We empty sludge from settling tanks, culverts and storage ponds, and today crews wade in with hoses. We want a tracked underwater dredging robot, with a station that powers it and carries it between sites. It is for our own depots.

1. Build 40 sets a year, at no more than 40,000 euros each for parts and labour.
2. The robot works down to 10 m of water and up to 40 m of line from the station. The operator stays at the edge and sees the work on a screen.
3. It clears a path at least 1 m wide.
4. It pumps at least 40 m³/h of thin sludge at 3 bar, measured at the robot, and passes solids of 35 mm. Our 3 inch hoses end in a 90 mm spigot with a 106 mm clamp lip.
5. It can lift its working head with 60 kg of sludge in it.
6. It travels at 12 m/min or more, turns on the spot, climbs 15° slipways, and drives in and out of its station by itself.
7. Supply is a 63 A, 400 V three-phase socket with neutral. The rated loads must not add up to more than 23.5 kW.
8. Stowed, the set rides across a lorry bed 2.4 m wide, takes at most 1.8 m of the bed's length, and stands under 1.9 m high.
9. Ready to work, the set weighs at most 2,000 kg, and the robot alone 500 kg. A crane lifts the set, and two people roll it on a workshop floor.
10. If the robot fails under water, the station pulls it back with at least 1.3 kN.
11. A stop at the station or by radio halts everything. Nothing restarts without a reset.
12. Our fitters change worn parts with ordinary workshop tools.

**Design reasoning**

## What the tank floor asks for

The robot may weigh 500 kg; I plan for 450 kg. On a 15° slipway it needs 450 × 9.81 × sin 15° = 1.14 kN, plus about 0.45 kN rolling drag and up to 0.9 kN of line pull: 2.5 kN. At 10 m the water presses with 0.1 MPa on every sealed housing. The set must also fit a 2.4 × 1.8 m patch, which decides the station's layout.

## Where the 22 kW sits, and three other layout choices

| Choice | Taken | Rejected, and why |
|---|---|---|
| Power | Oil pumped from the station | Motor and oil pump on the robot add about 205 kg: 655 kg, over the limit. Separate electric drives take 400 V into the water |
| Reel | Above the robot's bay | Beside the bay, its 667 mm over the discs would take the 2.18 m length to 2.85 m |
| Head drive | Gearbox between two opposed screws | A motor at one end stands some 130 mm outside the hood, along the wall to be cleaned |
| Electronics and valves | Dry steel hull | An oil-filled hull needs a pressure compensator, and oil must be drained for every repair |

The station's 63 cm³ pump at 1,470 rpm gives about 90 l/min. At 160 bar that is 90 × 160 / 600 = 24 kW, so the pump carries a power limiter. The line costs roughly 30 bar at full flow, an estimate still to be tested.

## Gathering sludge and getting it through the pump

Two 180 mm screws of 120 mm pitch sweep toward the middle. At 60 rpm each moves at most about 10 m³/h of settled sludge; with as much water again, the two make 40 m³/h. With some 15% lost, an 80 cm³ motor gives 140 N·m at about 130 bar, and the 2:1 bevel box makes it 280 N·m, or 3.1 kN at the flight's edge. At full flow only about 100 bar reach the motor, so for full torque the flow must drop.

Eighteen 40 mm holes in the hood, in three rows, form the strainer. The lowest row sits 26° below the screws' axis. Its upper edge is 43.7 mm above the middle of the sump's floor plate, which is 4 mm thick and rises at 13.8°: 43.7 × cos 13.8° − 2 = 40 mm stay free. At 30° it would be only 34 mm. The rows sit no higher, as the top one has just 41 mm left under the pump deck. Behind the strainer the impeller's vanes are 42 mm high and the passage at the cutwater is 42 mm wide, measured from the vane tips at mid-height. A 32 cm³ piston motor turns the 210 mm impeller at 2,500 rpm. I expect 3.3 bar at 50 m³/h.

The impeller overhangs its bearings and puts an estimated 4.0 kN on the lower one. Life is (46.5 / 4.0)^(10/3) = 3,600 million turns, or 24,000 h in clean water; thick sludge shortens it.

## Lifting the head

Two 40/25 cylinders pull it up. Their lever about the pivot is shortest, 153 mm, with the head right down: 2 × 12.2 kN × 0.153 m = 3.7 kN·m. The head, about 138 kg, with 60 kg of sludge needs 198 × 9.81 × 0.41 = 0.8 kN·m. The rest breaks the head out of settled sludge. Check valves hold it when oil stops. On a flat floor the head works about 9° up, where the hood's lower lip lies flat.

## Tracks that grip and stay on

Each travel motor gives 250 N·m on a 126 mm pitch radius, so the pair pulls 4.0 kN against 2.5 kN needed. Backing at the 300 N·m peak loads the idler with 2 × 300 / 0.126 = 4.8 kN. The recoil spring is therefore set to 187 N/mm × 28 mm = 5.2 kN and does not give way.

## Keeping 10 m of water out

Taken as a plate 480 mm wide and propped only at its edges, the hull's 10 mm lid sees about 87 MPa and would bow 1.6 mm. A bulkhead stands 0.5 mm under it and stops it there. Wheel hubs and screw ends are filled with grease or oil, leaving little air for water to press on.

## Paying out and pulling back 53 m of line

Three layers of ten turns hold 2π × 10 × (0.230 + 0.281 + 0.333) = 53 m. The reel's drive gives 200 × 38 / 15 = 507 N·m. On the outer layer, the worst one, 500 N·m pulls 1.5 kN. On the inner layer it winds at 0.27 m/s, just faster than the robot's 0.25 m/s. In work the inverter keeps a light pull, so slack is wound in at once.

## Materials and processes at 40 sets

At this volume stamping dies don't pay: plate is laser-cut, folded and welded. That, with bought motors, valves and gearboxes, serves the price.

| Pieces | Material | Process and what it asks |
|---|---|---|
| Station frame | S235 tube, 50 × 50 × 3 | Sawn, drilled; sleeves where bolts would crush it |
| Panels, control box, tank | S235, 2 and 3 mm | Laser, folded; roof in two halves |
| Hull floor, lid, bulkhead, chassis rails, reel discs | S355 | Laser or saw |
| Hull walls, hood, arms, track cheeks | S235 | Laser, folded or rolled |
| Sprockets, pump wear plate | Wear steel, 450 HB | Laser, flat outlines |
| Volute, impeller, idlers | Ductile iron | Sand-cast with draft, then machined |
| Road rollers, reel shaft | C45 | Turned; sawn and drilled |
| Screws, their end housings, pump shaft, pins, axles | 304 | Turned or welded |
| Pump coupling | 42CrMo4 | Turned, broached |
| Pivot bushes, guide bushes | Phosphor bronze, acetal | Turned |

Chromium iron would outlast ductile iron in grit. Ductile iron can be drilled, tapped and broached normally, so I accept cheaper castings that are replaced.

## Oil, current and signals in one line

The 60 mm bundle holds pressure, return and case-drain hoses of 19 mm bore, a 24 V cable with data and video, and a steel wire that takes the pull. A clamp and an eye at the robot's tail keep load off the fittings. The slurry pump's 24 mm hoses loop over the head pivot and must be a tight-bend type, rated for a 72 mm radius.

In the station a four-pole 63 A breaker feeds everything. The emergency stop and the radio's stop relay cut the common supply of the contactor coils and the robot's 24 V, so valves centre and brakes close.

## Assembly and service

Frame, tank, reel, chassis and head are welded and painted first. The power unit and reel go in before the panels. The slurry pump is built as one cartridge and set on the head; the head is pinned on, then the tracks go round. With the head unpinned, six screws release the volute for a new impeller or wear plate. Twenty screws open the hull.

## Check against the brief

| Need | Verdict |
|---|---|
| 40,000 euros | Not costed; served by cut-and-folded plate, bought drives and ductile iron. Parts and labour must be priced before release |
| 10 m depth | To be tested; the lid sees 87 MPa |
| 40 m of line, screen | Met: about 48 m after two turns kept on the drum and the drop to the floor; camera, lamp and 10 inch screen |
| 1 m path | Missed: the flights span 1,154 mm, but leave 194 mm in the middle, at the gearbox, unswept, so they sweep 960 mm. A bolted-on plough ahead of the gearbox, reaching no farther out than the ramp, must turn that strip into the screws; its shape is to be tested in settled sludge |
| 40 m³/h at 3 bar | To be tested |
| 35 mm solids | Met: all three strainer rows and the pump pass 40 mm |
| Hose coupling | Met: 90 mm socket with 106 mm lip |
| 60 kg in the head | Met: 0.8 of 3.7 kN·m |
| 12 m/min, turning | Met: 19 rpm × 0.792 m = 15 m/min. Turning on concrete takes about 0.9 × 4.4 kN × 0.79 m / 4 = 0.8 kN·m; the tracks, driven separately, give 2.0 kN × 0.69 m = 1.4 kN·m |
| 15° slipway | Pull met; grip on wet concrete to be tested |
| Drives in and out | To be tested: expected clearance under the reel's mesh is only 28 mm, even with the reel raised to make room for it |
| 23.5 kW | Met: 22 + 0.75 + 0.18 + 0.35 = 23.3 kW, drawing about 45 of 63 A |
| Stowed size | Met: 2.18 × 1.76 × 1.71 m with ramp down and the line's loop behind the robot |
| Mass | Set met by estimate: about 1,620 kg with oil. Robot not shown: the planned 450 kg is without the plough; parts, hoses, oil and plough must be added up, and the first robot weighed |
| Crane, rolling | Missed: four lugs and four castors are there, but the lowered ramp rests on the floor and must be held clear. Its two chains must carry it, with the head parked higher to make room; how high has to be worked out. The lugs and their welds must be calculated and proof-loaded, and the push on the castors measured |
| 1.3 kN recovery | To be tested: 1.5 kN at the reel, less the friction of chain and guide rollers |
| Stop and reset | Provided; to be tested |
| Ordinary tools | Met for impeller, wear plate and sprockets: all screwed on. For tracks, screws, seals and bearings a trial change must show it |

Trade-offs, and what stays open:
- The spray bar's inlet stands 88 mm past the hood, so that side leaves a wider strip along a wall.
- The reel has no level wind; the operator must watch the lay. If turns pile up to the rims in a trial, one must be added. Screwed-on mesh must close the reel's front, back and underside from post to post, open only at the guide rollers, so that no hand can reach a turning drum or its chain. How it passes the mains socket, the hoses and the robot's tail, which rises on the ramp's crest, has to be worked out. The reel must rise by what the mesh takes from the robot's headroom; its rims end at 1,595 mm, the roof starts at 1,650 mm.
- The tracks have no encoders, so position is judged by camera.
- The robot is nose-heavy under water. Whether it stays on its tracks down a 15° slipway with a full head has to be worked out from weight and buoyancy.
- With its brakes shut on clean concrete it may need more than 1.5 kN; the tail has an eye for a separate recovery wire. Either the brakes get a release that works from the station, or you must tell us that such a wire will do.
- The panel screws hold in only 3 mm of tube wall.

The model that follows doesn't yet show the plough, the raised and meshed reel or the hung ramp. Please don't release it for building before all three are in.

design.py (build123d, millimetres) builds the pieces and their assembly, and ends with product, the parts list, where each made piece names the folder of its shop programs. Its other words: bodies: what moves as one, the first standing still; joins: how the copies of a body hold; joints: a tree, each at 0 in the pose drawn; stops: copies that meet at the end of a range; loops: pins that close a linkage; couples: gears, screws, belts and cables; springs: their two ends; cables: drawn only; order: each copy with the way it comes from, and how far; show: about six seconds of the product at work; bends: pressed aside as the other moves; carries: the load of its use; yearly: how many are made in a year; spec: the ratings, loads, sizes and flows of such a product; drives: what moves each axis; tools: tool points with their payload; unit: two parts of one bought reducer or screw. Part 1 of 6:

FILE: design.py
"""Hydraulic underwater dredging crawler on rubber tracks, stowed in its power and hose-reel station."""
import math
from functools import cache

from build123d import *


# ---------------------------------------------------------------- Station: frame and skin
LENGTH, DEPTH = 2000, 1150
BASE, TOP = 100, 1650  # underside and top of the frame
TUBE, TUBE_WALL, TUBE_R = 50, 3, 5
HALF = TUBE / 2
BAY_POST_X = 905  # between the power compartment and the robot's bay
SHELF_Z, WAIST_Z = 808, 905  # tops of the middle rails, left and right
DECK_T = 3
DECK = BASE + TUBE + DECK_T
PANEL_T = 2
MULLION_X, MULLION_Z, BRACE_ANGLE = 1670, 1083, 28
LUG_W, LUG_Z, LUG_H, LUG_T, LUG_HOLE = 75, 1590, 122, 10, 26
LASHING_HOLE, LASHING_AT = 16, (22, 76)  # in each lug's cheek
CASTOR_IN, CASTOR_PAD, CASTOR_PAD_T, CASTOR_BOLTS, CASTOR_WHEEL, CASTOR_TRAIL = 70, 120, 12, 72, 70, 35
HEX_R = 25  # vent holes, centre to corner
GRILLE = (40, 128, 882, 800)  # x0, z0, x1, z1
GRILLE_FIRST, GRILLE_PITCH = (115, 735), (110, 55)
SURROUND = (5, 803, 917, 1645)
SURROUND_PORTS = [(444, 1621), (513, 1621)]
SIDE_Y = (20, 1130)
SIDE_UPPER, SIDE_LOWER = (895, 1588), (140, 862)  # z0, z1
LEFT_UPPER, LEFT_LOWER = (786, 1550), (130, 780)  # z0, z1
BACK_X, BACK_PANEL_Z, BACK_PANEL_H = (20, 915), (110, 858), 730
BACK_PITCH = (85, 75)
SCREW_IN = 12  # panel screws, from a panel's edge
ROOF_IN, ROOF_FLANGE, ROOF_H = 12, 28, 18
GUARD_W, GUARD_Z, GUARD_DEEP, GUARD_FLANGE = 240, (937, 1375), 40, 32
HATCH = (1698, 1182, 1947, 1597)
HATCH_T, HATCH_HINGE_Z, HATCH_HINGE_BOLTS, HATCH_LATCH = 3, (1264, 1527), 30, (1732, 1394)
HATCH_AXIS = (1949, -6)
LATCH_REACH = 17.1  # door face to cam, which holds the control door on its seal

# ---------------------------------------------------------------- Station: control box
BOX = (74, SHELF_Z, 849, 1580)
BOX_FRONT, BOX_BACK, BOX_T = -4, 200, 2
DOOR = (100, 828, 834, 1560)
DOOR_FACE, DOOR_DEEP = -19, 14
DOOR_LAP, DOOR_SEAL_IN, DOOR_SEAL_W, DOOR_SEAL_H = 21, 5, 14, 17  # the shut door squeezes its seal to 13
DOOR_AXIS, DOOR_HINGE_Z = (93, -11), (950, 1438)
DOOR_LATCH = (783, 1192)
DOOR_LOOM = 135  # each lead to the door comes down so far beside the hinge, which is its slack when the door stands open
BUTTON_X, BUTTON_Z, BUTTON_HOLE = [257 + 86 * k for k in range(5)], (1384, 1297, 1211), 22.3
POWER_LAMP = (470, 1469)
SCREEN_VIEW = (-110, 110, -62, 67)
SCREEN, SCREEN_SIZE, SCREEN_CUT, SCREEN_STUDS = (456, 1016), (274, 193), (236, 156), (256, 176)
GEAR_PLATE, GEAR_PLATE_Y, GEAR_PLATE_T = (130, 890, 795, 1530), 175, 3
SWITCHGEAR = {  # width, height, depth and the centres (x, z) on the mounting plate
    "Main breaker": (140, 165, 80, [(215, 1410)]),
    "Phase relay": (70, 90, 70, [(335, 1410)]),
    "Branch breakers": (144, 90, 70, [(452, 1410)]),
    "Power supply": (115, 215, 50, [(590, 1400)]),
    "Radio receiver": (110, 150, 55, [(710, 1410)]),
    "Motor contactor": (55, 125, 105, [(175, 1170), (240, 1170), (305, 1170)]),  # main, delta, star
    "Fan contactor": (45, 80, 90, [(365, 1170)]),
    "Reel contactor": (45, 80, 90, [(420, 1170)]),
    "Reel inverter": (72, 142, 110, [(495, 1170)]),
    "Safety relay": (45, 100, 100, [(580, 1170)]),
    "Controller": (140, 100, 75, [(695, 1170)]),
    "Terminal strip": (520, 50, 45, [(460, 997)]),
    "Video server": (55, 90, 40, [(755, 1000)]),
}
BOX_GLANDS = {"motor": (32, 255), "fan": (20, 315), "unloader": (20, 365), "brake": (20, 430), "winder": (20, 480), "encoder": (20, 530), "crawler": (20, 580),  # thread, x
              "mains": (32, 640), "level": (20, 700)}
BOX_GLAND_Z, ANTENNA = 855, (710, 1553)
EARTH_BOLT, DOOR_EARTH, FRAME_EARTH_Z = (165, 930), (160, 900), 900

# ---------------------------------------------------------------- Station: power unit
MOTOR_X, MOTOR_Y, MOTOR_H, MOTOR_FEET, MOTOR_FOOT_T = 255, 420, 180, 279, 20  # IEC 180L, B35
MOTOR_FLANGE_Y, BELL_L, MOTOR_PCD, OIL_PUMP_BOLTS = 680, 200, 300, 146
MOTOR_Z = DECK + MOTOR_H
TANK = (500, 165, 865, 725)  # 190 litres, filled to four fifths
TANK_Y, TANK_T, TANK_R, TANK_FOOT = (98, 1052), 3, 20, 45
TANK_BOLT_X, TANK_BOLT_OUT = (545, 820), 28
BAFFLE_X, BAFFLE_Y, BAFFLE_H = 715, 300, 470  # oil returns right of the baffle, runs round its front end and back to the suction
TANK_PORTS = {"filter": (790, 900), "breather": (590, 560), "level": (700, 560), "drain": (790, 560), "pump drain": (790, 660), "relief": (790, 760)}
DOWN_PIPE = 460  # every return ends 330 under the oil
CLEANING_AT, CLEANING_D, CLEANING_PCD, COVER_D = (672, 360), 200, 236, 264
COVER_RING_T, COVER_GASKET, COVER_T = 8, (3, 2.5), 5  # the gasket as cut and as squeezed
SUCTION_PORT, SUCTION_STUB = (970, MOTOR_Z), (48.3, 3.2, 70)  # 1.1 m/s at full flow
DRAIN_Z = 192
BOSS_H, G1, G1_PITCH = 20, 33.25, 2.309  # G1 pipe thread, ISO 228
COOLER_Y, COOLER_BOLTS, COOLER_CORE, COOLER_FOOT = 600, 440, (400, 424), 6
COOLER_PANES, COOLER_BAR = 4, 4  # the guard in the panel leaves 94 % of the core's face open
INLET_Z = 1000

# ---------------------------------------------------------------- Station: reel, fairlead, ramp
REEL_Y, REEL_Z, REEL_X = 545, 1205, (985, 1640)
REEL_R, REEL_DISC_T, RIM_TUBE, DRUM_R, DRUM_T = 390, 6, 25, 200, 3
REEL_HUB_D, REEL_HUB_L, REEL_BOLT = 80, 38, 22
DRUM_NOTCH = (30, 180)  # angle and length
REEL_EYE = (95, 95)  # where the tether's strain wire is made fast
REEL_SHAFT, REEL_SHAFT_X = 50, (865, 2022)
BLOCK_X, BLOCK_H, BLOCK_BOLTS, BLOCK_FOOT = (BAY_POST_X, 1965), 57.2, 159, 21  # UCP210
BEAM_Z = REEL_Z - BLOCK_H - HALF
TETHER_D, TETHER_PITCH, DRAIN_HOSE = 60, 62, 25  # three hoses of 19 bore (pressure and return 28 outside, the drain 25), and in their gussets the cable and a 5 mm steel strain wire
CHAIN_PITCH, CHAIN_ROLLER, CHAIN_LINKS, WHEEL_TEETH, PINION_TEETH, CHAIN_X = 15.875, 10.16, 52, 38, 15, 2016  # 10B-1
WHEEL_PIN, HUB_SCREW_AT = 12, 15  # behind the chain's middle plane
SPARE_LINKS = CHAIN_LINKS - (WHEEL_TEETH + PINION_TEETH) / 2
CHAIN_CENTRES = CHAIN_PITCH / 4 * (SPARE_LINKS + math.sqrt(SPARE_LINKS**2 - 2 * ((WHEEL_TEETH - PINION_TEETH) / math.pi) ** 2))
WINDER_Z, WINDER_X, WINDER_PCD, WINDER_PLATE_T = REEL_Z - CHAIN_CENTRES, 1942, 130, 8
WINDER_SLOT = (-9, 3)  # the winder slides so far to tension the chain
WINDER_TAIL, WINDER_BRAKE, WINDER_ENCODER = (332, -63, -86), (130, 60), (58, 45)  # the motor's rear face; diameter and length of what it carries
UNION_X, UNION_FLAT, UNION_SCREWS = 1700, 78, (40, 130)
FAIRLEAD_X, FAIRLEAD_Y, FAIRLEAD_Z, FAIRLEAD_T = (990, 1616), -35, (1151, 1265), 6
FAIRLEAD_TABS, TAB_W, TAB_Y, SIDE_ROLLER_X = (1105, 1311), 60, (-65, 48), (965, 1610)
GUIDE_D, GUIDE_WALL, GUIDE_GAP, GUIDE_COLLAR, GUIDE_BORE, SPINDLE_D = 50, 2, 0.5, 3, 16.6, 16
RAMP_W, RAMP_L, RAMP_DEEP, RAMP_T, RAMP_RIB_T, RAMP_HINGE = 890, 465, 28, 3, 8, (-20, 136)
RAMP_ANGLE = math.degrees(math.asin(RAMP_HINGE[1] / math.hypot(RAMP_L, RAMP_DEEP / 2)) - math.atan2(RAMP_DEEP / 2, RAMP_L))
RAMP_RIB_X = (RAMP_W / 2 - RAMP_RIB_T / 2, 392, 298, 100)  # at the edge, under both treads of the road rollers, and between the tracks; each has its own lug on the sill
RAMP_ROD, RAMP_HOLE, RAMP_PLAY, RAMP_NOTCH, RAMP_ROD_THREAD = 12, 12.5, 1, 26, (6, 14)
RAMP_EYE, HOOK_AT, CATCH_Z, CATCH_LEAN = 320, 372, 535, 15
LINK_WIRE, LINK_PITCH, LINK_W = 4, 32, 17  # DIN 763

# ---------------------------------------------------------------- Crawler: tracks
CENTRE = 1455  # the crawler's middle plane
GAUGE, TRACK_W, TRACK_PITCH, TRACK_LINKS, SPROCKET_TEETH = 690, 150, 72, 33, 11
PITCH_R = SPROCKET_TEETH * TRACK_PITCH / math.tau
WHEEL_R, BELT_T, TREAD_H, GUIDE_LUG_H = 118, 16, 14, 20
WHEELBASE = (TRACK_LINKS - SPROCKET_TEETH) * TRACK_PITCH / 2
IDLER_Y, AXLE_Z = 198, DECK + WHEEL_R + BELT_T + TREAD_H
SPROCKET_Y = IDLER_Y + WHEELBASE
SPROCKET_T, SPROCKET_TIP_R, DRIVE_PILOT, DRIVE_PCD, DRIVE_FLANGE = 12, 136, 140, 160, 180
DRIVE_PORTS = {"A": (-25, 0), "B": (25, 0), "drain": (0, 35)}
CHEEK_IN, CHEEK_T, CHEEK_NOSE = 64, 8, (45, 52)  # half the room between a track frame's cheeks
ROLLER_D, ROLLER_W, ROLLER_WAIST, ROLLER_Y = 80, 124, (32, 33), [378 + 144 * k for k in range(4)]  # the waist runs 4 clear of the guide lugs' tips
ROLLER_Z = AXLE_Z - WHEEL_R + ROLLER_D / 2
ROLLER_BORE, IDLER_BORE = 26, 28  # between the bearings
MUD_SEAL, BEARING_IN = (47, 10), 12  # a cassette seal's outside and width; from a wheel's face to its bearing
IDLER_HUB, IDLER_BOSS, IDLER_RIM, FORK_T, FORK_L, FORK_PLAY = 98, 66, 18, 12, 168, 0.5
FORK_W, FORK_R, FORK_NOSE, RECOIL = 60, 18, 24, 20  # the adjuster too moves the idler, 15 either way
SLIDE_BAR, SLIDE_Y, AXLE_SLOT = 12, (-30, 130), 22
ANCHOR_Y, ANCHOR_T, SEAT_T = 628, 10, 5
SPRING_L, SPRING_SET, SPRING_OD, SPRING_WIRE = 195, 28, 78, 14  # 187 N/mm, set to 5.2 kN; backing at peak torque puts 4.8 kN on the idler
SPRING_NUT_Y = ANCHOR_Y - SPRING_L - 2 * SEAT_T
FRAME_TOP = 395

# ---------------------------------------------------------------- Crawler: chassis and hull
CROSS_BEAM, CROSS_BEAM_Y, CROSS_BEAM_Z = 80, (400, 800), 350
ARM_X, RAIL_WALL, RAIL_Z = 240, 4, 415
CHASSIS_RAIL_L, TUBE_CAP, TUBE_CAP_T = 720, 46, 4
CHEEK_RIB_L, CHEEK_RIB_W = 175, (90, 25)  # at the cross beam and at its tip
TOWER_Y, TOWER_Z, TOWER_CAP_T = 190, (340, 625), 8
# The hull ends so far forward that its lid, and the tether's clamp, pass under the reel while the crawler stands tail-up on the ramp's crest
HULL_W, HULL_Y, HULL_T, HULL_R = 480, (222, 808), 6, 20  # rated for 10 m of water, where lid and bulkhead stay under 100 MPa
FLOOR_Z, WALL_H, RIM_T, RIM_OUT, LID_T = RAIL_Z + HALF, 230, 10, 22, 10
FLOOR_T, BULKHEAD_T, BULKHEAD_Y, BULKHEAD_BARS = 12, 12, 614, (25, 20, 45)  # its posts, lower and upper bar
GASKET_T, GASKET_W, LID_GAP = 8, 10, 6  # sleeves in the gasket stop the squeeze at 2 mm, twice what the welded rim strays
HULL_MID, HULL_L = sum(HULL_Y) / 2, HULL_Y[1] - HULL_Y[0]
WALL_Z = FLOOR_Z + FLOOR_T
RIM_Z = WALL_Z + WALL_H
LID_Z = RIM_Z + RIM_T + LID_GAP
SMALL_PORT, LARGE_PORT, GLAND = 22, 30, 20  # bulkhead unions 15L and 22L to ISO 8434-1, in plain holes; glands M20 x 1.5, tapped
UNION_FLATS, UNION_ENDS, PORT_PLAY, BONDED_T, LOCK_NUT_T = {SMALL_PORT: 30, LARGE_PORT: 41}, (-32, 30), 0.3, 2, 8
PUMP_PORT_Z = 490  # low on the wall, so that the slurry pump's hoses keep wide bends with the head raised
FRONT_PORTS = {"auger A": (SMALL_PORT, 100, 650), "auger B": (SMALL_PORT, 150, 650), "lamp": (GLAND, 55, 650), "camera": (GLAND, 195, 650),
               "pump P": (LARGE_PORT, 120, PUMP_PORT_Z), "pump T": (LARGE_PORT, 55, PUMP_PORT_Z), "pump drain": (SMALL_PORT, -5, PUMP_PORT_Z),
               "right lift A": (SMALL_PORT, 185, 545), "right lift B": (SMALL_PORT, 185, 495), "left lift A": (SMALL_PORT, -185, 545), "left lift B": (SMALL_PORT, -185, 495)}
REAR_PORTS = {"P": (LARGE_PORT, -32, 565), "T": (LARGE_PORT, 32, 565), "drain": (LARGE_PORT, 0, 620), "cable": (GLAND, -60, 625),
              **{f"{name} track {line}": (SMALL_PORT, side * x, z) for name, side in (("left", -1), ("right", 1)) for line, x, z in (("A", 195, 630), ("B", 145, 630), ("drain", 195, 575))}}
PAD_T, VALVE_Y, VALVE_BOLTS, VALVE_SECTIONS, VALVE_PITCH = 12, 500, (416, 80), 5, 48
TRAY_AT, TRAY_BOLTS, BOARD, BOARD_T, BOARD_HOLES, STANDOFF = (-130, 695), (150, 80), (110, 150), 2, (100, 140), 10
CHANNEL_X, CHANNEL_PITCH, CHANNEL_ROWS, SUPPLY_TERMINAL, BUS_TERMINAL = 46, 20, 6, (-14, 66), (14, 66)  # terminals on the board
VIDEO_IN, VIDEO_OUT = (14, -66), (-14, -66)  # terminals for the camera's video pair and the tether's
CHANNELS = [(side * CHANNEL_X, (k - (CHANNEL_ROWS - 1) / 2) * CHANNEL_PITCH) for side in (-1, 1) for k in range(CHANNEL_ROWS)]
CLAMP_AT, CLAMP_SIZE, CLAMP_BOLTS, CLAMP_SQUEEZE, CLAMP_PLATE_T = (0, 990, 570), (115, 45, 89), 90.5, 2, 10  # DIN 3015-2, group 6; it grips the tether and points it astern
BRACKET_T, STRAIN_EYE_Y, RECOVERY_EYE = 10, 880, (70, 890)
CAMERA_Z, CAMERA_D, CAMERA_L = 678, 62, 70

# ---------------------------------------------------------------- Crawler: head
PIVOT, BASE_PIN, ROD_PIN = (110, 385), (140, 590), (-245, 395)  # y, z
LIFT_RANGE = (-10, 30)
PIN_D, EYE_W, ARM_T, ARM_GAP = 20, 25, 8, 27  # all pin holes are reamed in line after welding
PIN_HEAD, PIN_HEAD_T, KEEPER_AT = 42, 4, 15.5  # a screw through the head keeps each pin from turning and from coming out
ARM_OUT = ARM_GAP / 2 + ARM_T
CYLINDER_CLOSED, CYLINDER_STROKE = 325, 140
CYLINDER_L = math.dist(BASE_PIN, ROD_PIN)
CYLINDER_ANGLE = math.degrees(math.atan2(ROD_PIN[1] - BASE_PIN[1], ROD_PIN[0] - BASE_PIN[0]))
AUGER_Y, AUGER_Z = -255, 205
HOOD_HALF, HOOD_R, HOOD_T, HOOD_ARC, HOOD_FLARE, END_T = 619, 108, 4, 82, 102, 6
STRAINER_D, STRAINER_X, STRAINER_ANGLES = 40, (100, 150, 195), (24, -1, -26)  # a hole's width stays free over the sump's floor and under the pump deck
FLIGHT_D, FLIGHT_PITCH, FLIGHT_T, FLIGHT_TURNS, FLIGHT_START = 180, 120, 3, 4, 97
CORE_D, CORE_WALL, CORE_X = 42.4, 3.2, (66, 592)
HUB_FLANGE, HUB_L, HUB_BOLT, CROSS_HOLE, SHAFT_D, JOURNAL = 6, 50, 22, 10.2, 25, 25.01  # the journal is k5
INPUT_SHOULDER, KEY_W, KEY_TOP = 96, 8, 15.5
END_PILOT, END_FLANGE, END_PCD = 64, 96, 80
# Only the gearbox locates the augers. Each stub slides so far either way in its hub, and each housing finds its place in wide holes before it is bolted
STUB_FLOAT, END_FLOAT = 3, 1.25
END_HOLE = 6 + 2 * END_FLOAT
GEARBOX_HALF, GEARBOX_BOLTS, RIB_X, RIB_T = 55, (64, 116), 55, 6
GEARBOX_W, GEARBOX_GRIP, CROWN_D, COUPLING_D, COUPLING_HOLE, COUPLING_OFF = 80, 90, 96, 65, 72, 15
PEDESTAL, PEDESTAL_Z, PEDESTAL_T = (140, 120), 393, 6
MOTOR_PLATE, MOTOR_PLATE_T, PLATE_BOLTS, PLATE_FLOAT = (140, 100), 12, (110, 72), 2  # the plate shifts so far any way, and is bolted down when the coupling runs true
PLATE_WASHER = (8.4, 21, 4)  # DIN 7349, stiff enough to bridge the wide holes
AUGER_MOTOR_Z = PEDESTAL_Z + MOTOR_PLATE_T
ORBITAL_PILOT, ORBITAL_BOLTS = 82.55, 106.4  # SAE A two-bolt flange
LAMP_AT, LAMP_D, LAMP_L, LAMP_SEAT, LAMP_TAB_T = (74, -170, 436), 92, 55, 376, 8
SPRAY_AT, SPRAY_D, SPRAY_WALL, SPRAY_HALF, NOZZLE_PITCH, NOZZLE_ANGLE = (-335, 374), 26.9, 3.2, 665, 240, 40
HANGER_T, HANGER_BOLTS = 5, [(-294, 342), (-270, 342)]

# ---------------------------------------------------------------- Crawler: slurry pump
PUMP_Y, PUMP_DECK_Z, PUMP_DECK_T, WEAR_T, INLET_D = -20, 284, 12, 12, 100
SUMP_ANGLE, SUMP_KNEE, SUMP_BACK, SUMP_T = -46, (60, 182), 112, 4
VOLUTE_Z = PUMP_DECK_Z + WEAR_T
SCROLL_CENTRE, SCROLL_R, SWEEP_R, OUTLET, OUTLET_R = (7, 8), 155, 230, (-160, -70), 41  # from the cutwater on, the passage round the impeller is wider than a strainer hole, and grows
VOLUTE_WALL, VOLUTE_ROOM, VOLUTE_H, VOLUTE_PAD_H, EAR_W, EAR_H, DRAFT = 8, 58, 68, 82, 34, 14, 1.5
VOLUTE_ROOF, VOLUTE_THREAD = VOLUTE_PAD_H - VOLUTE_ROOM, 15  # the threads are blind
VOLUTE_BOLTS = [(184, 8), (109, 153), (-62, 171), (-196, 50), (116, -131), (-104, -132)]
OUTLET_PAD, OUTLET_BOLTS, OUTLET_FLANGE_T = 108, 82, 10
# At 2500 rpm the vanes' tips run at 26.7 m/s, for 3.7 bar shut off and 3.3 bar at 50 m3/h, which takes 8 kW
IMPELLER_D, SHROUD_T, VANE_H, VANE_T, VANES, IMPELLER_BORE = 210, 8, 42, 9, 3, 22
VANE_LINE = [(42, 0), (66, 52), (IMPELLER_D / 2 - VANE_T / 2 - 3, 98)]  # radius and angle
BACK_VANES, BACK_VANE_H, BACK_VANE_R = 6, 5, (40, 100)  # they take most of the thrust off the bearings
CARTRIDGE_Z, CARTRIDGE_H, CARTRIDGE_D, CARTRIDGE_PILOT, CARTRIDGE_TOP_T = VOLUTE_Z + VOLUTE_PAD_H, 170, 144, 80, 18
PUMP_MOTOR_PILOT, PUMP_MOTOR_PILOT_L, PUMP_MOTOR_PCD, PUMP_MOTOR_SHAFT = 100, 9, 125, (10, 52)  # the shaft's shoulder and end, from the flange
PUMP_MOTOR_FLANGE, PUMP_MOTOR_FLANGE_T, PUMP_MOTOR_D, PUMP_MOTOR_L = 118, 14, 104, (122, 146)  # to the end cover, and over it
CARTRIDGE_PCD = PUMP_MOTOR_PCD  # a key reaches the cartridge's screws through the tapped holes above them
SEAL_FACES, SEAL_SEAT, SEAL_PLATE_Z, PUMP_BEARING_Z = (-4, 22), (27, 40, 8), (-19, -5), (36, 76)  # above the cartridge's flange
PUMP_BEARING = "NJ305"  # DIN 5412; the ribs of both inner rings face the shaft's collar, and they run in oil that is poured in before the motor goes on
SEAL_MOUTH, SEAL_CLIP_GROOVE, SEAL_LEAD_IN = 58, 61, 3  # DIN 472; the seal plate's O-ring passes the groove untouched, and a cone leads it into its bore
PIPE_D, PIPE_WALL, PIPE_TOP, ELBOW_R, ELBOW_ANGLE = 88.9, 3, 620, 114, 45
RISER_D, RISER_Z, RISER_START, RISER_X, RISER_TOP, RISER_BEND = 20, 618, -44, -106, 755, 40

SIDES = (-1, 1)
CORD, GLAND_DEEP, GLAND_WIDE = 2, 1.6, 2.7  # O-rings: 20 % squeeze, 73 % fill
PLUG_D, PLUG_L, EYE_CENTRE = 8, 8, 32
CLEAR = {3: 3.4, 4: 4.5, 5: 5.5, 6: 6.6, 8: 9, 10: 11, 12: 13.5, 16: 17.5, 20: 22}
HEXAGON = {4: (7, 2.8, 3.2), 6: (10, 4, 5.2), 8: (13, 5.3, 6.8), 10: (16, 6.4, 8.4), 12: (18, 7.5, 10.8), 16: (24, 10, 14.8), 20: (30, 12.5, 18)}  # flats, head, nut
BEARINGS = {6004: (20, 27, 42, 12), 6205: (25, 33.6, 52, 15), "NJ305": (25, 38, 62, 17)}  # bore, inner ring, outside, width
WAYS = {"+x": ((0, 1, 0), (1, 0, 0)), "-x": ((0, -1, 0), (-1, 0, 0)), "+y": ((-1, 0, 0), (0, 1, 0)),
        "-y": ((1, 0, 0), (0, -1, 0)), "+z": ((1, 0, 0), (0, 0, 1)), "-z": ((1, 0, 0), (0, 0, -1))}
UP = (Align.CENTER, Align.CENTER, Align.MIN)


# ================================================================ Helpers
def at(x, y, z, way="+z", turn=0):
    """A place whose z axis points that way; on upright faces its y axis points up."""
    return Plane((x, y, z), *WAYS[way]).location * Rot(0, 0, turn)


def rob(x, y, z, way="+z", turn=0):
    """The same, with x from the crawler's middle plane."""
    return at(CENTRE + x, y, z, way, turn)


def outward(side):
    return "+x" if side > 0 else "-x"


def side_plate(side, x, thickness, y=0, z=0):
    """The place of an upright plate of the crawler whose inner face lies x from the middle."""
    return rob(x if side > 0 else -x - thickness, y, z, "+x")


def polar(r, angle, about=(0, 0)):
    return about[0] + r * math.cos(math.radians(angle)), about[1] + r * math.sin(math.radians(angle))


def ring(pcd, count, start=0):
    return [polar(pcd / 2, start + 360 * k / count) for k in range(count)]


def corners(dx, dy, about=(0, 0)):
    return [(about[0] + i * dx / 2, about[1] + j * dy / 2) for i in SIDES for j in SIDES]


def less(points, origin):
    return [(x - origin[0], y - origin[1]) for x, y in points]


def holes(d, points):
    """Round holes in the open sketch."""
    with Locations(*points):
        Circle(d / 2, mode=Mode.SUBTRACT)


def panel(x0, y0, x1, y1, r=0, mode=Mode.ADD):
    """A rectangle between two corners in the open sketch."""
    with Locations(((x0 + x1) / 2, (y0 + y1) / 2)):
        RectangleRounded(x1 - x0, y1 - y0, r, mode=mode) if r else Rectangle(x1 - x0, y1 - y0, mode=mode)


def vents(first, pitch, columns, rows):
    """Staggered rows of hexagon holes in the open sketch, from the top left one."""
    with Locations(*[(first[0] + (i + j % 2 / 2) * pitch[0], first[1] - j * pitch[1]) for j in range(rows) for i in range(columns - j % 2)]):
        RegularPolygon(HEX_R, 6, rotation=30, mode=Mode.SUBTRACT)


def block(x0, x1, y0, y1, z0, z1, mode=Mode.ADD):
    """A box between faces in the open part."""
    with Locations((x0, y0, z0)):
        Box(x1 - x0, y1 - y0, z1 - z0, align=Align.MIN, mode=mode)


def peg(d, length, *places, mode=Mode.ADD):
    """Cylinders that rise from places in the open part."""
    with Locations(*places):
        Cylinder(d / 2, length, align=UP, mode=mode)


def bore(d, length, *places):
    peg(d, length, *places, mode=Mode.SUBTRACT)


def hexagon(flats, length, *places):
    """Hexagon prisms that rise from places in the open part."""
    extrude([p * Face(Wire.make_polygon(ring(2 * flats / math.sqrt(3), 6))) for p in places], length)


def half_section(*points):
    """The half section of a round piece about z, from (diameter, z) pairs."""
    with BuildSketch(Plane.XZ) as section:
        with BuildLine():
            Polyline(*[(d / 2, z) for d, z in points], close=True)
        make_face()
    return section.sketch


def fold(plane, t, r, *points):
    """The section of folded sheet t thick along a middle line, with the inside radius r."""
    with BuildSketch(plane) as section:
        with BuildLine():
            middle = FilletPolyline(*points, radius=r + t / 2)
            faces = [middle.wire().offset_2d(t / 2, side=side, closed=False) for side in (Side.LEFT, Side.RIGHT)]
        ends = [sorted((w @ 0, w @ 1), key=lambda p: (p - Vector(points[0])).length) for w in faces]
        make_face([*faces[0].edges(), *faces[1].edges(), *(Edge.make_line(a, b) for a, b in zip(*ends))])
    return section.sketch


def square_tube(size, wall, r):
    with BuildSketch() as section:
        RectangleRounded(size, size, r)
        RectangleRounded(size - 2 * wall, size - 2 * wall, r - wall, mode=Mode.SUBTRACT)
    return section.sketch


def meet(a, ra, b, rb):
    """The point ra from a and rb from b, left of the way from a to b."""
    apart = math.dist(a, b)
    angle = math.atan2(b[1] - a[1], b[0] - a[0]) + math.acos((ra**2 + apart**2 - rb**2) / (2 * ra * apart))
    return polar(ra, math.degrees(angle), a)


def toward(a, b, r):
    """The point r from a on the way to b."""
    return polar(r, math.degrees(math.atan2(b[1] - a[1], b[0] - a[0])), a)


# ================================================================ Standard parts
@cache
def make_hex_bolt(d, length):
    with BuildPart() as bolt:
        hexagon(HEXAGON[d][0], HEXAGON[d][1], Pos())
        peg(d, length, Pos(0, 0, -length))
    return bolt.part


@cache
def make_cap_screw(d, length):
    with BuildPart() as screw:
        Cylinder({3: 5.5, 5: 8.5, 6: 10, 8: 13, 10: 16, 12: 18}[d] / 2, d, align=UP)
        peg(d, length, Pos(0, 0, -length))
        with BuildSketch(Plane.XY.offset(d)):
            RegularPolygon(0.4 * d, 6, major_radius=False)
        extrude(amount=-d / 2, mode=Mode.SUBTRACT)
    return screw.part


@cache
def make_button_screw(d, length):
    with BuildPart() as screw:
        with BuildSketch(Plane.XZ):
            with BuildLine():
                Polyline((0.4 * d, 0.55 * d), (0, 0.55 * d), (0, -length), (d / 2, -length), (d / 2, 0), (0.875 * d, 0))
                RadiusArc((0.875 * d, 0), (0.4 * d, 0.55 * d), -d)
            make_face()
        revolve(axis=Axis.Z)
        with BuildSketch(Plane.XY.offset(0.55 * d)):
            RegularPolygon(d / 3, 6, major_radius=False)
        extrude(amount=-d / 3, mode=Mode.SUBTRACT)
    return screw.part


@cache
def make_nut(d, locking=False):
    flats, _, height = HEXAGON[d]
    with BuildPart() as nut:
        hexagon(flats, height, Pos())
        if locking:
            peg(flats - 1, 0.3 * d, Pos(0, 0, height))
        Hole(d / 2)
    return nut.part


@cache
def make_washer(inside, outside, thickness):
    with BuildPart() as washer:
        Cylinder(outside / 2, thickness, align=UP)
        Hole(inside / 2)
    return washer.part


def make_inner_ring(number):
    inside, split_at, _, width = BEARINGS[number]
    return make_washer(inside, split_at, width)


def make_outer_ring(number):
    _, split_at, outside, width = BEARINGS[number]
    return make_washer(split_at + 0.1, outside, width)


@cache
def make_circlip(inside, outside, thickness):
    with BuildPart() as clip:
        with BuildSketch():
            Circle(outside / 2)
            Circle(inside / 2, mode=Mode.SUBTRACT)
            panel(-0.08 * outside, -outside, 0.08 * outside, 0, mode=Mode.SUBTRACT)
        extrude(amount=thickness)
    return clip.part


@cache
def make_mud_seal(shaft):
    """Cassette seal: its lips run on a hardened sleeve of its own, behind a labyrinth that faces +z."""
    outside, width = MUD_SEAL
    with BuildPart() as seal:
        revolve(half_section((shaft, 0), (outside, 0), (outside, width), (outside - 4, width), (outside - 4, width - 2), (outside - 6, width - 2), (outside - 6, width), (shaft, width)), Axis.Z)
    return seal.part


@cache
def make_grease_nipple():
    """DIN 71412 A, M6."""
    with BuildPart() as nipple:
        revolve(half_section((0, -5), (6, -5), (6, 4), (4, 5), (4, 6.5), (6.5, 8), (4.5, 11), (0, 11)), Axis.Z)
        hexagon(7, 3, Pos())
    return nipple.part


@cache
def make_taper_plug():
    """DIN 906, M8 x 1."""
    return make_set_screw(PLUG_D, PLUG_L)


@cache
def make_o_ring(inside):
    with BuildPart() as seal:
        Torus((inside + CORD) / 2, CORD / 2)
    return seal.part


def o_ring_seat(inside):
    """The diameter of the counterbore that takes an O-ring."""
    return inside + 2 * GLAND_WIDE


@cache
def make_thin_nut(d):
    with BuildPart() as nut:
        hexagon(HEXAGON[d][0], d / 2, Pos())
        Hole(d / 2)
    return nut.part


@cache
def make_cap_nut():
    """DIN 1587, M10."""
    with BuildPart() as nut:
        hexagon(HEXAGON[10][0], 8, Pos())
        peg(15, 18, Pos())
        fillet(nut.edges().sort_by(Axis.Z)[-1], 7)
        bore(10, 13, Pos())
    return nut.part


@cache
def make_set_screw(d, length):
    with BuildPart() as screw:
        peg(d, length, Pos(0, 0, -length))
        with BuildSketch():
            RegularPolygon(d / 4, 6, major_radius=False)
        extrude(amount=-3, mode=Mode.SUBTRACT)
    return screw.part


@cache
def make_spring_pin(d, wall, length):
    """ISO 8752, as it sits in its hole."""
    with BuildPart() as pin:
        Cylinder(d / 2, length, align=UP)
        chamfer(pin.edges().filter_by(GeomType.CIRCLE), wall / 2)
        Hole(d / 2 - wall)
        block(0, d, -0.06 * d, 0.06 * d, 0, length, Mode.SUBTRACT)
    return pin.part


@cache
def make_key(width, height, length):
    with BuildPart() as key:
        with BuildSketch():
            SlotOverall(length, width)
        extrude(amount=height)
    return key.part


@cache
def make_bulkhead_union(thread):
    """Passes through a wall whose outside is z = 0: a bonded seal lies under its hexagon, a lock nut inside, and a hose nut on its outer end."""
    inner, outer = UNION_ENDS
    with BuildPart() as union:
        hexagon(UNION_FLATS[thread], 9, Pos(0, 0, BONDED_T))
        peg(thread, outer - inner, Pos(0, 0, inner))
        hexagon(thread + 5, 14, Pos(0, 0, outer - 14))
        Hole(0.3 * thread)
    return union.part


@cache
def make_union_nut(thread):
    with BuildPart() as nut:
        hexagon(UNION_FLATS[thread], LOCK_NUT_T, Pos())
        Hole(thread / 2)
    return nut.part


@cache
def make_eye_bolt():
    """DIN 580, M16; its ring lies in the yz plane."""
    with BuildPart() as bolt:
        peg(16, 27, Pos(0, 0, -27))
        peg(35, 10, Pos())
        with Locations(at(0, 0, EYE_CENTRE, "+x")):
            Torus(24.5, 7)
    return bolt.part


@cache
def make_cable_gland(thread, cable):
    with BuildPart() as gland:
        hexagon(thread + 4, 14, Pos())
        revolve(half_section((0, -9), (thread, -9), (thread, 20), (thread - 5, 24), (0, 24)), Axis.Z)
        Hole(cable / 2)
    return gland.part


@cache
def make_gland_nut(thread):
    with BuildPart() as nut:
        hexagon(thread + 6, 6, Pos())
        Hole(thread / 2)
    return nut.part


def keyed_end(z0, z1):
    """A 25 mm shaft end with its key (DIN 6885), on the open part."""
    peg(SHAFT_D, z1 - z0, Pos(0, 0, z0))
    block(0, KEY_TOP, -KEY_W / 2, KEY_W / 2, z0 + 1, z1 - 1)


def keyway(z0, z1):
    block(0, KEY_TOP + 0.3, -KEY_W / 2 - 0.02, KEY_W / 2 + 0.02, z0, z1, Mode.SUBTRACT)


def hose_tail(place, d, length=26):
    """A port adaptor with its hose nut, on the open part."""
    peg(d, length, place)
    hexagon(d + 4, length / 2, place * Pos(0, 0, length / 3))


# ================================================================ Station: frame
SILL_Z, HEADER_Z, RIGHT_X, BACK_Y = BASE + HALF, TOP - HALF, LENGTH - HALF, DEPTH - HALF
SURROUND_SCREWS = ([(x, HEADER_Z) for x in (92, 355, 619, 892)] + [(x, z) for x in (22, 892) for z in (1557, 1268, 980, 908, 836)])
GRILLE_SCREWS = [(x, z) for x in (GRILLE[0] + 24, GRILLE[2] - 26) for z in (GRILLE[1] + 11, GRILLE[3] - 20)]
ROOF_W, ROOF_D = LENGTH / 2 - ROOF_IN, DEPTH - 2 * ROOF_IN
ROOF_CENTRES, ROOF_HOLES = [(LENGTH / 2 + side * ROOF_W / 2, DEPTH / 2) for side in SIDES], (700, DEPTH - TUBE)
ROOF_SCREWS = [screw for centre in ROOF_CENTRES for screw in corners(*ROOF_HOLES, centre)]
BOX_BOLTS = [(x, y) for x in (BOX[0] + 70, BOX[2] - 70) for y in (HALF, BOX_BACK - HALF - 25)]
GUARD_SCREWS = corners(GUARD_W - 40, GUARD_Z[1] - GUARD_Z[0] + GUARD_FLANGE + 4, (REEL_Y, sum(GUARD_Z) / 2))
MOTOR_BOLTS = corners(MOTOR_FEET, MOTOR_FEET, (MOTOR_X, MOTOR_Y))
TANK_BOLTS = [(x, y) for x in TANK_BOLT_X for y in (TANK_Y[0] - TANK_BOLT_OUT, TANK_Y[1] + TANK_BOLT_OUT)]


def panel_screws(a0, z0, a1, z1):
    return [(a, z) for a in (a0 + SCREW_IN, a1 - SCREW_IN) for z in (z0 + 30, z1 - 30)]


FRONT_SCREWS = [at(x, -PANEL_T, z, "-y") for x, z in SURROUND_SCREWS + GRILLE_SCREWS] + [at(x, 0, z, "-y") for x, z in SURROUND_PORTS]
SKIN_SCREWS = (
    FRONT_SCREWS
    + [at(LENGTH + PANEL_T, y, z, "+x") for z0, z1 in (SIDE_UPPER, SIDE_LOWER) for y, z in panel_screws(SIDE_Y[0], z0, SIDE_Y[1], z1)]
    + [at(-PANEL_T, y, z, "-x") for z0, z1 in (LEFT_LOWER, LEFT_UPPER) for y, z in panel_screws(SIDE_Y[0], z0, SIDE_Y[1], z1)]
    + [at(x, DEPTH + PANEL_T, z, "+y") for z0 in BACK_PANEL_Z for x, z in panel_screws(BACK_X[0], z0, BACK_X[1], z0 + BACK_PANEL_H)]
    + [at(x, y, TOP + PANEL_T) for x, y in ROOF_SCREWS])
HINGE_SCREWS = [at(x, -5, z, "-y") for centre in HATCH_HINGE_Z for x, z in corners(HATCH_HINGE_BOLTS, HATCH_HINGE_BOLTS, (HATCH_AXIS[0], centre))]
INLET_SCREWS = [at(BAY_POST_X + HALF + 5, BACK_Y, INLET_Z + side * 55, "+x") for side in SIDES]
FRAME_EARTH = at(BAY_POST_X, BACK_Y - HALF, FRAME_EARTH_Z, "-y")
SLEEVES = {8: (12, 1.5), 12: (17.2, 2.3), 16: (21.3, 2.3)}  # diameter and wall of the sleeves that keep a bolt from crushing a frame tube
SLEEVE_HOLES = {8: 12.2, 12: 17.5, 16: 21.5}
SLEEVE_TOPS = {8: [at(x, y, SHELF_Z) for x, y in BOX_BOLTS] + [at(HALF, COOLER_Y + side * COOLER_BOLTS / 2, SHELF_Z) for side in SIDES],
               12: [at(x, y, BASE + TUBE) for x, y in MOTOR_BOLTS],
               16: [at(x, REEL_Y + side * BLOCK_BOLTS / 2, BEAM_Z + HALF) for x in BLOCK_X for side in SIDES]}
FRAME_HOLES = (  # diameter, depth and the place on the outside of the frame
    [(6, 8, p) for p in SKIN_SCREWS + [FRAME_EARTH]] + [(6, 12, p) for p in INLET_SCREWS] + [(5, 12, p) for p in HINGE_SCREWS]
    + [(SLEEVE_HOLES[size], TUBE, top) for size, tops in SLEEVE_TOPS.items() for top in tops]
    + [(12, 8, at(x, 0, HEADER_Z, "-y")) for x in (1173, 1243, 1328, 1398)])
POST_L, SILL_L, RAIL_L, SHELF_L = TOP - BASE, LENGTH - 2 * TUBE, DEPTH - 2 * TUBE, BAY_POST_X - HALF - TUBE
FRAME = {  # length, and where each copy starts
    "Front left post": (POST_L, [at(HALF, HALF, BASE)]),
    "Front right post": (POST_L, [at(RIGHT_X, HALF, BASE, "+z", 180)]),
    "Back left post": (POST_L, [at(HALF, BACK_Y, BASE)]),
    "Back right post": (POST_L, [at(RIGHT_X, BACK_Y, BASE, "+z", 180)]),
    "Front bay post": (POST_L - 2 * TUBE, [at(BAY_POST_X, HALF, BASE + TUBE, "+z", 90)]),
    "Back bay post": (POST_L - 2 * TUBE, [at(BAY_POST_X, BACK_Y, BASE + TUBE, "+z", -90)]),
    "Front sill": (SILL_L, [at(TUBE, HALF, SILL_Z, "+x")]),
    "Back sill": (SILL_L, [at(TUBE, BACK_Y, SILL_Z, "+x", 180)]),
    "Front header": (SILL_L, [at(TUBE, HALF, HEADER_Z, "+x")]),
    "Back header": (SILL_L, [at(TUBE, BACK_Y, HEADER_Z, "+x", 180)]),
    "Cross rail": (RAIL_L, [at(x, TUBE, z, "+y", -90) for x, z in
                            [(HALF, SILL_Z), (RIGHT_X, SILL_Z), (sum(TANK_BOLT_X) / 2, SILL_Z), (BAY_POST_X, SILL_Z), (CENTRE - GAUGE / 2, SILL_Z), (CENTRE + GAUGE / 2, SILL_Z),
                             (HALF, HEADER_Z), (RIGHT_X, HEADER_Z), (BAY_POST_X, HEADER_Z), (BAY_POST_X, SHELF_Z - HALF), (RIGHT_X, WAIST_Z - HALF)]]),
    "Motor bearer": (RAIL_L, [at(MOTOR_X + side * MOTOR_FEET / 2, TUBE, SILL_Z, "+y") for side in SIDES]),
    "Left reel beam": (RAIL_L, [at(BAY_POST_X, TUBE, BEAM_Z, "+y")]),
    "Right reel beam": (RAIL_L, [at(RIGHT_X, TUBE, BEAM_Z, "+y")]),
    "Cooler rail": (RAIL_L, [at(HALF, TUBE, SHELF_Z - HALF, "+y", 180)]),
    "Grille rail": (SHELF_L, [at(TUBE, HALF, SHELF_Z - HALF, "+x")]),
    "Box rail": (SHELF_L, [at(TUBE, BOX_BOLTS[1][1], SHELF_Z - HALF, "+x")]),
    "Stop rail": (LENGTH - TUBE - BAY_POST_X - HALF, [at(BAY_POST_X + HALF, BACK_Y, DECK + HALF, "+x")]),
}


def in_tube(start, length, place):
    x, y, z = (start.inverse() * place).position
    return abs(x) < HALF and abs(y) < HALF and 0 < z < length


@cache
def make_frame_tube(name):
    """A length of square tube with the holes that fall on it, and a vent for welding."""
    length, places = FRAME[name]
    with BuildPart() as tube:
        extrude(square_tube(TUBE, TUBE_WALL, TUBE_R), length)
        bore(4, 2 * TUBE_WALL, at(HALF, 0, 2 * TUBE, "-x"))
        for d, depth, place in FRAME_HOLES:
            if in_tube(places[0], length, place * Pos(0, 0, 1 - depth)):
                bore(d, depth, places[0].inverse() * place * Pos(0, 0, -depth))
    return tube.part


def make_mullion():
    """Hangs from the header; its lower end runs on in the line of the brace."""
    with BuildPart() as tube:
        with BuildSketch(Plane.XY.offset(-HALF)):
            add(square_tube(TUBE, TUBE_WALL, TUBE_R))
        extrude(amount=TOP - TUBE - MULLION_Z + HALF)
        split(bisect_by=Plane.XY.rotated((0, BRACE_ANGLE, 0)))
    return tube.part


BRACE_RUN = LENGTH - TUBE - MULLION_X - HALF
BRACE_L = BRACE_RUN / math.cos(math.radians(BRACE_ANGLE))
BRACE_DROP, BRACE_DEEP = math.tan(math.radians(BRACE_ANGLE)), TUBE / math.cos(math.radians(BRACE_ANGLE))
BRACE_TOP = MULLION_Z - HALF * BRACE_DROP + BRACE_DEEP  # its upper edge at the mullion


def make_brace():
    with BuildPart() as tube:
        with BuildSketch(Plane.XY.offset(-HALF)):
            add(square_tube(TUBE, TUBE_WALL, TUBE_R))
        extrude(amount=BRACE_L + TUBE)
        split(bisect_by=Plane.XY.rotated((0, -BRACE_ANGLE, 0)))
        split(bisect_by=Plane(Pos(0, 0, BRACE_L) * Rot(0, -BRACE_ANGLE, 0)), keep=Keep.BOTTOM)
        bore(4, 2 * TUBE_WALL, at(0, HALF, BRACE_L / 2, "-y"))
    return tube.part


def make_gusset():
    sill = HATCH[1] - 3 - BRACE_TOP
    with BuildPart() as plate:
        with BuildSketch():
            Polygon((0, 0), (BRACE_RUN, -BRACE_RUN * BRACE_DROP), (BRACE_RUN, sill), (0, sill), align=None)
        extrude(amount=3)
    return plate.part


def make_lifting_lug():
    with BuildPart() as lug:
        with BuildSketch() as outline:
            Polygon((-LUG_T, 0), (LUG_W / 2, 0), (LUG_W, 40), (LUG_W, 85), (LUG_W - 20, LUG_H), (-LUG_T, LUG_H), align=None)
            fillet(outline.vertices().group_by(Axis.X)[1:][-1] + outline.vertices().group_by(Axis.Y)[-1], 12)
            holes(LUG_HOLE, [(LUG_W / 2 - 4, LUG_H - 30)])
        extrude(amount=LUG_T)
    return lug.part


def make_lug_cheek():
    with BuildPart() as cheek:
        with BuildSketch():
            Polygon((0, 0), (30, 0), (TUBE, 25), (TUBE, 75), (22, LUG_H - 12), (0, LUG_H - 12), align=None)
            holes(LASHING_HOLE, [LASHING_AT])
        extrude(amount=LUG_T)
    return cheek.part


def make_castor_pad():
    with BuildPart() as pad:
        with BuildSketch():
            RectangleRounded(CASTOR_PAD, CASTOR_PAD, 8)
            holes(8, corners(CASTOR_BOLTS, CASTOR_BOLTS))
        extrude(amount=CASTOR_PAD_T)
    return pad.part


CASTOR_H = BASE - CASTOR_PAD_T


def make_castor_fork():
    axle = CASTOR_WHEEL / 2 - CASTOR_H
    with BuildPart() as fork:
        with BuildSketch():
            RectangleRounded(CASTOR_BOLTS + 24, CASTOR_BOLTS + 24, 10)
            holes(CLEAR[8], corners(CASTOR_BOLTS, CASTOR_BOLTS))
        extrude(amount=-5)
        peg(72, 13, Pos(0, 0, -17))
        block(-15, 15, 30, CASTOR_IN, -15, -12)  # brake pedal
        for x in (-27, 22):
            with BuildSketch(Plane.YZ.offset(x)):
                with Locations((CASTOR_TRAIL, axle)):
                    Circle(15)
                panel(-22, -22, 22, -14)
                make_hull()
            extrude(amount=5)
        peg(12, 66, at(-33, CASTOR_TRAIL, axle, "+x"))
    return fork.part


def make_castor_wheel():
    with BuildPart() as wheel:
        Cylinder(CASTOR_WHEEL / 2, 42)
        fillet(wheel.edges().filter_by(GeomType.CIRCLE), 4)
        Hole(6.05)
    return wheel.part


def make_deck():
    with BuildPart() as deck:
        with BuildSketch():
            panel(TUBE_R, TUBE_R, LENGTH - TUBE_R, DEPTH - TUBE_R)
            with Locations(*[(x, y) for x in (HALF, BAY_POST_X, RIGHT_X) for y in (HALF, BACK_Y)]):
                Rectangle(TUBE + 2, TUBE + 2, mode=Mode.SUBTRACT)
            holes(CLEAR[12], MOTOR_BOLTS)
            holes(CLEAR[10], TANK_BOLTS)
            holes(30, [(CENTRE, y) for y in (300, 600, 900)])  # the wet crawler drains through these
        extrude(amount=DECK_T)
    return deck.part


GUIDE_RAIL_T, GUIDE_RAIL_H, GUIDE_RAIL_R, GUIDE_KNEE_Y = 8, 40, 40, 920
GUIDE_STRAIGHT, GUIDE_LEAD, GUIDE_ANGLE, GUIDE_PLAY = 160, 600, 13, 20  # each track has 155 of room at the nose, and 20 from the knee on


def make_guide_rail():
    """Flat bar on edge, about its knee. The two form a wedge between the tracks that steers them into the bay"""
    with BuildPart() as rail:
        extrude(fold(Plane.XY, GUIDE_RAIL_T, GUIDE_RAIL_R, (0, GUIDE_STRAIGHT), (0, 0), polar(GUIDE_LEAD, GUIDE_ANGLE - 90)), GUIDE_RAIL_H / 2, both=True)
    return rail.part

# ================================================================ Station: skin
def make_surround():
    x0, z0, x1, z1 = SURROUND
    with BuildPart() as sheet:
        with BuildSketch():
            panel(0, 0, x1 - x0, z1 - z0, 3)
            panel(BOX[0] - 1 - x0, -1, BOX[2] + 1 - x0, BOX[3] + 1 - z0, mode=Mode.SUBTRACT)
            Polygon(*less([(0, LUG_Z - 2), (LUG_W / 2 + 1, LUG_Z - 2), (LUG_W + 2, LUG_Z + 39), (LUG_W + 2, TOP), (0, TOP)], SURROUND), align=None, mode=Mode.SUBTRACT)
            holes(CLEAR[6], less(SURROUND_SCREWS, SURROUND))
            holes(30, less(SURROUND_PORTS, SURROUND))
        extrude(amount=PANEL_T)
    return sheet.part


def make_grille():
    x0, z0, x1, z1 = GRILLE
    with BuildPart() as sheet:
        with BuildSketch():
            panel(0, 0, x1 - x0, z1 - z0, 3)
            vents((GRILLE_FIRST[0] - x0, GRILLE_FIRST[1] - z0), GRILLE_PITCH, 7, 10)
            holes(CLEAR[6], less(GRILLE_SCREWS, GRILLE))
        extrude(amount=PANEL_T)
    return sheet.part


def skin(width, height):
    """A panel with a screw in each corner, in the open sketch."""
    panel(0, 0, width, height, 3)
    holes(CLEAR[6], panel_screws(0, 0, width, height))


SIDE_W = SIDE_Y[1] - SIDE_Y[0]


def make_upper_side_panel():
    origin = (SIDE_Y[0], SIDE_UPPER[0])
    with BuildPart() as sheet:
        with BuildSketch():
            skin(SIDE_W, SIDE_UPPER[1] - SIDE_UPPER[0])
            with Locations(*less([(REEL_Y, sum(GUARD_Z) / 2 - 8)], origin)):
                RectangleRounded(GUARD_W - 20, GUARD_Z[1] - GUARD_Z[0] - 40, 15, mode=Mode.SUBTRACT)
            holes(CLEAR[6], less(GUARD_SCREWS, origin))
        extrude(amount=PANEL_T)
    return sheet.part


def make_lower_side_panel():
    with BuildPart() as sheet:
        with BuildSketch():
            skin(SIDE_W, SIDE_LOWER[1] - SIDE_LOWER[0])
        extrude(amount=PANEL_T)
    return sheet.part


def make_upper_left_panel():
    """Its opening is as large as the oil cooler's core, and passes the fan's 0.5 m3/s at 3 m/s"""
    pitch = [(size + COOLER_BAR) / COOLER_PANES for size in COOLER_CORE]
    with BuildPart() as sheet:
        with BuildSketch():
            skin(SIDE_W, LEFT_UPPER[1] - LEFT_UPPER[0])
            with Locations((COOLER_Y - SIDE_Y[0], SHELF_Z + COOLER_FOOT + COOLER_CORE[1] / 2 - LEFT_UPPER[0])):
                with GridLocations(*pitch, COOLER_PANES, COOLER_PANES):
                    RectangleRounded(pitch[0] - COOLER_BAR, pitch[1] - COOLER_BAR, 3, mode=Mode.SUBTRACT)
        extrude(amount=PANEL_T)
    return sheet.part


def make_lower_left_panel():
    height = LEFT_LOWER[1] - LEFT_LOWER[0]
    with BuildPart() as sheet:
        with BuildSketch():
            skin(SIDE_W, height)
            vents((SIDE_W / 2 - 3.5 * GRILLE_PITCH[0], height / 2 + 4 * GRILLE_PITCH[1]), GRILLE_PITCH, 8, 9)
        extrude(amount=PANEL_T)
    return sheet.part


def make_back_panel():
    width = BACK_X[1] - BACK_X[0]
    with BuildPart() as sheet:
        with BuildSketch():
            skin(width, BACK_PANEL_H)
            vents((width / 2 - 4 * BACK_PITCH[0], BACK_PANEL_H - 56), BACK_PITCH, 9, 9)
        extrude(amount=PANEL_T)
    return sheet.part


def make_roof():
    """A low pan on two flanges. The roof is longer than the brake, so it is folded in two halves"""
    t = PANEL_T
    crown, end, top = ROOF_D / 2 - ROOF_FLANGE, (ROOF_W - t - 1) / 2, ROOF_H - t / 2
    with BuildPart() as pan:
        line = [(ROOF_D / 2, t / 2), (crown, t / 2), (crown, top)]
        extrude(fold(Plane.YZ, t, t, *[(-y, z) for y, z in line], *line[::-1]), end - 2 * t, both=True)
        extrude(fold(Plane.XZ, t, t, (-end, 1), (-end, top), (end, top), (end, 1)), crown - 2 * t, both=True)
        bore(CLEAR[6], t, *corners(*ROOF_HOLES))
    return pan.part


def make_chain_guard():
    """A hat with sloping ends, and two wings folded down from its crown."""
    reach, t = (GUARD_Z[1] - GUARD_Z[0]) / 2, PANEL_T
    crown, side = reach - GUARD_DEEP + t, GUARD_W / 2 - t / 2
    with BuildPart() as guard:
        line = [(reach + GUARD_FLANGE, t / 2), (reach, t / 2), (crown, GUARD_DEEP - t / 2)]
        extrude(fold(Plane.YZ, t, t, *[(-y, z) for y, z in line], *line[::-1]), GUARD_W / 2 - 2 * t - 1, both=True)
        extrude(fold(Plane.XZ, t, t, (-side, 1), (-side, GUARD_DEEP - t / 2), (side, GUARD_DEEP - t / 2), (side, 1)), crown - 4, both=True)
        for x in (-side - t / 2, side - t / 2):
            with BuildSketch(Plane.YZ.offset(x)):
                Polygon((-reach + 2, 1), (reach - 2, 1), (crown + 6, GUARD_DEEP - 9), (-crown - 6, GUARD_DEEP - 9), align=None)
            extrude(amount=t)
        bore(CLEAR[6], t, *less(GUARD_SCREWS, (REEL_Y, sum(GUARD_Z) / 2)))
    return guard.part


def make_hatch():
    with BuildPart() as door:
        with BuildSketch():
            panel(0, 0, HATCH[2] - HATCH[0], HATCH[3] - HATCH[1], 3)
            holes(BUTTON_HOLE, less([HATCH_LATCH], HATCH))
            holes(5, less([(p.position.X, p.position.Z) for p in HINGE_SCREWS if p.position.X < HATCH_AXIS[0]], HATCH))
        extrude(amount=HATCH_T)
    return door.part


def make_hatch_keeper():
    with BuildPart() as keeper:
        with BuildSketch():
            panel(0, -25, 18, 25, 1)
        extrude(amount=4)
    return keeper.part


def make_hinge_leaf(side):
    """One leaf of a surface hinge; the knuckle lies along y. The fixed leaf (side 1) carries the pin."""
    with BuildPart() as leaf:
        with BuildSketch():
            panel(min(side * 7, side * 24), -25, max(side * 7, side * 24), 25, 3)
            holes(CLEAR[5], [(side * HATCH_HINGE_BOLTS / 2, j * HATCH_HINGE_BOLTS / 2) for j in SIDES])
        extrude(amount=5)
        for y0, y1 in ([(-22, -10.2), (10.2, 22)] if side > 0 else [(-10, 10)]):
            peg(11, y1 - y0, at(0, y0, -HATCH_AXIS[1], "+y"))
            block(min(0, side * 9), max(0, side * 9), y0, y1, 1, 5)
        peg(5 if side > 0 else 5.1, 44, at(0, -22, -HATCH_AXIS[1], "+y"), mode=Mode.ADD if side > 0 else Mode.SUBTRACT)
    return leaf.part


def make_latch_barrel():
    with BuildPart() as barrel:
        revolve(half_section((12.1, -16), (22, -16), (22, 0), (32, 0), (29, 6), (12.1, 6)), Axis.Z)
    return barrel.part


def make_latch_handle(lever):
    """Spindle and lever of a quarter-turn latch; the lever stands at that angle to the cam."""
    with BuildPart() as handle:
        revolve(half_section((0, -LATCH_REACH), (12, -LATCH_REACH), (12, 6.1), (24, 6.1), (22, 26), (0, 28)), Axis.Z)
        with BuildSketch(Plane.XY.offset(17).rotated((0, 0, lever))) as grip:
            Polygon((-24, -6), (0, -9), (68, -5), (68, 5), (0, 9), (-24, 6), align=None)
            fillet(grip.vertices(), 4)
        extrude(amount=8)
        bore(6, 12, Pos(0, 0, -LATCH_REACH))
    return handle.part


def make_latch_cam():
    """Its tip has a ramp on each side, which draws the door in."""
    with BuildPart() as cam:
        with BuildSketch():
            panel(-10, -9, 16, 9, 2)
            holes(CLEAR[6], [(0, 0)])
        extrude(amount=-4)
        extrude(fold(Plane.YZ.offset(14), 4, 4, (-15, -7), (-5, -2), (5, -2), (15, -7)), 14, dir=(1, 0, 0))
    return cam.part


# ================================================================ Station: control box
BOX_W, BOX_H, BOX_D = BOX[2] - BOX[0], BOX[3] - BOX[1], BOX_BACK - BOX_FRONT - BOX_T
BOX_ORIGIN = (BOX[0], BOX_FRONT + BOX_T)
BUTTONS = {"lamps": [(x, BUTTON_Z[0]) for x in BUTTON_X[:4]], "starts": [(x, BUTTON_Z[1]) for x in BUTTON_X[:4]], "stops": [(x, BUTTON_Z[2]) for x in BUTTON_X[:4]],
           "selectors": [(BUTTON_X[4], z) for z in BUTTON_Z[:2]], "emergency": [(BUTTON_X[4], BUTTON_Z[2])], "power": [POWER_LAMP]}
ALL_BUTTONS = [p for group in BUTTONS.values() for p in group]
GEAR_SCREWS = [(x, z + side * (h / 2 + 8)) for _, h, _, centres in SWITCHGEAR.values() for x, z in centres for side in SIDES]


def make_box_wrap():
    t = BOX_T
    with BuildPart() as wrap:
        extrude(fold(Plane.XY, t, t, (t / 2, 0), (t / 2, BOX_D - t / 2), (BOX_W - t / 2, BOX_D - t / 2), (BOX_W - t / 2, 0)), BOX_H - 2 * t, dir=(0, 0, 1))
        for thread, x in BOX_GLANDS.values():
            bore(thread + 0.5, t, at(x - BOX[0], BOX_D, BOX_GLAND_Z - BOX[1] - t, "-y"))
        bore(GLAND + 0.5, t, at(ANTENNA[0] - BOX[0], BOX_D, ANTENNA[1] - BOX[1] - t, "-y"))
    return wrap.part


def make_box_end(floor):
    with BuildPart() as end:
        with BuildSketch() as outline:
            panel(0, 0, BOX_W, BOX_D)
            fillet(outline.vertices().group_by(Axis.Y)[-1], 2 * BOX_T)
            if floor:
                holes(CLEAR[8], less(BOX_BOLTS, BOX_ORIGIN))
        extrude(amount=BOX_T)
    return end.part


def make_box_frame():
    (x0, z0), (x1, z1) = less([DOOR[:2], DOOR[2:]], BOX)
    with BuildPart() as frame:
        with BuildSketch():
            panel(0, 0, BOX_W, BOX_H, 2)
            panel(x0 + DOOR_LAP, z0 + DOOR_LAP, x1 - DOOR_LAP, z1 - DOOR_LAP, 16, Mode.SUBTRACT)
            with Locations((x1 - DOOR_LAP, DOOR_LATCH[1] - BOX[1])):
                RectangleRounded(26, 20, 4)  # the latch's cam turns in behind this tab
        extrude(amount=BOX_T)
    return frame.part
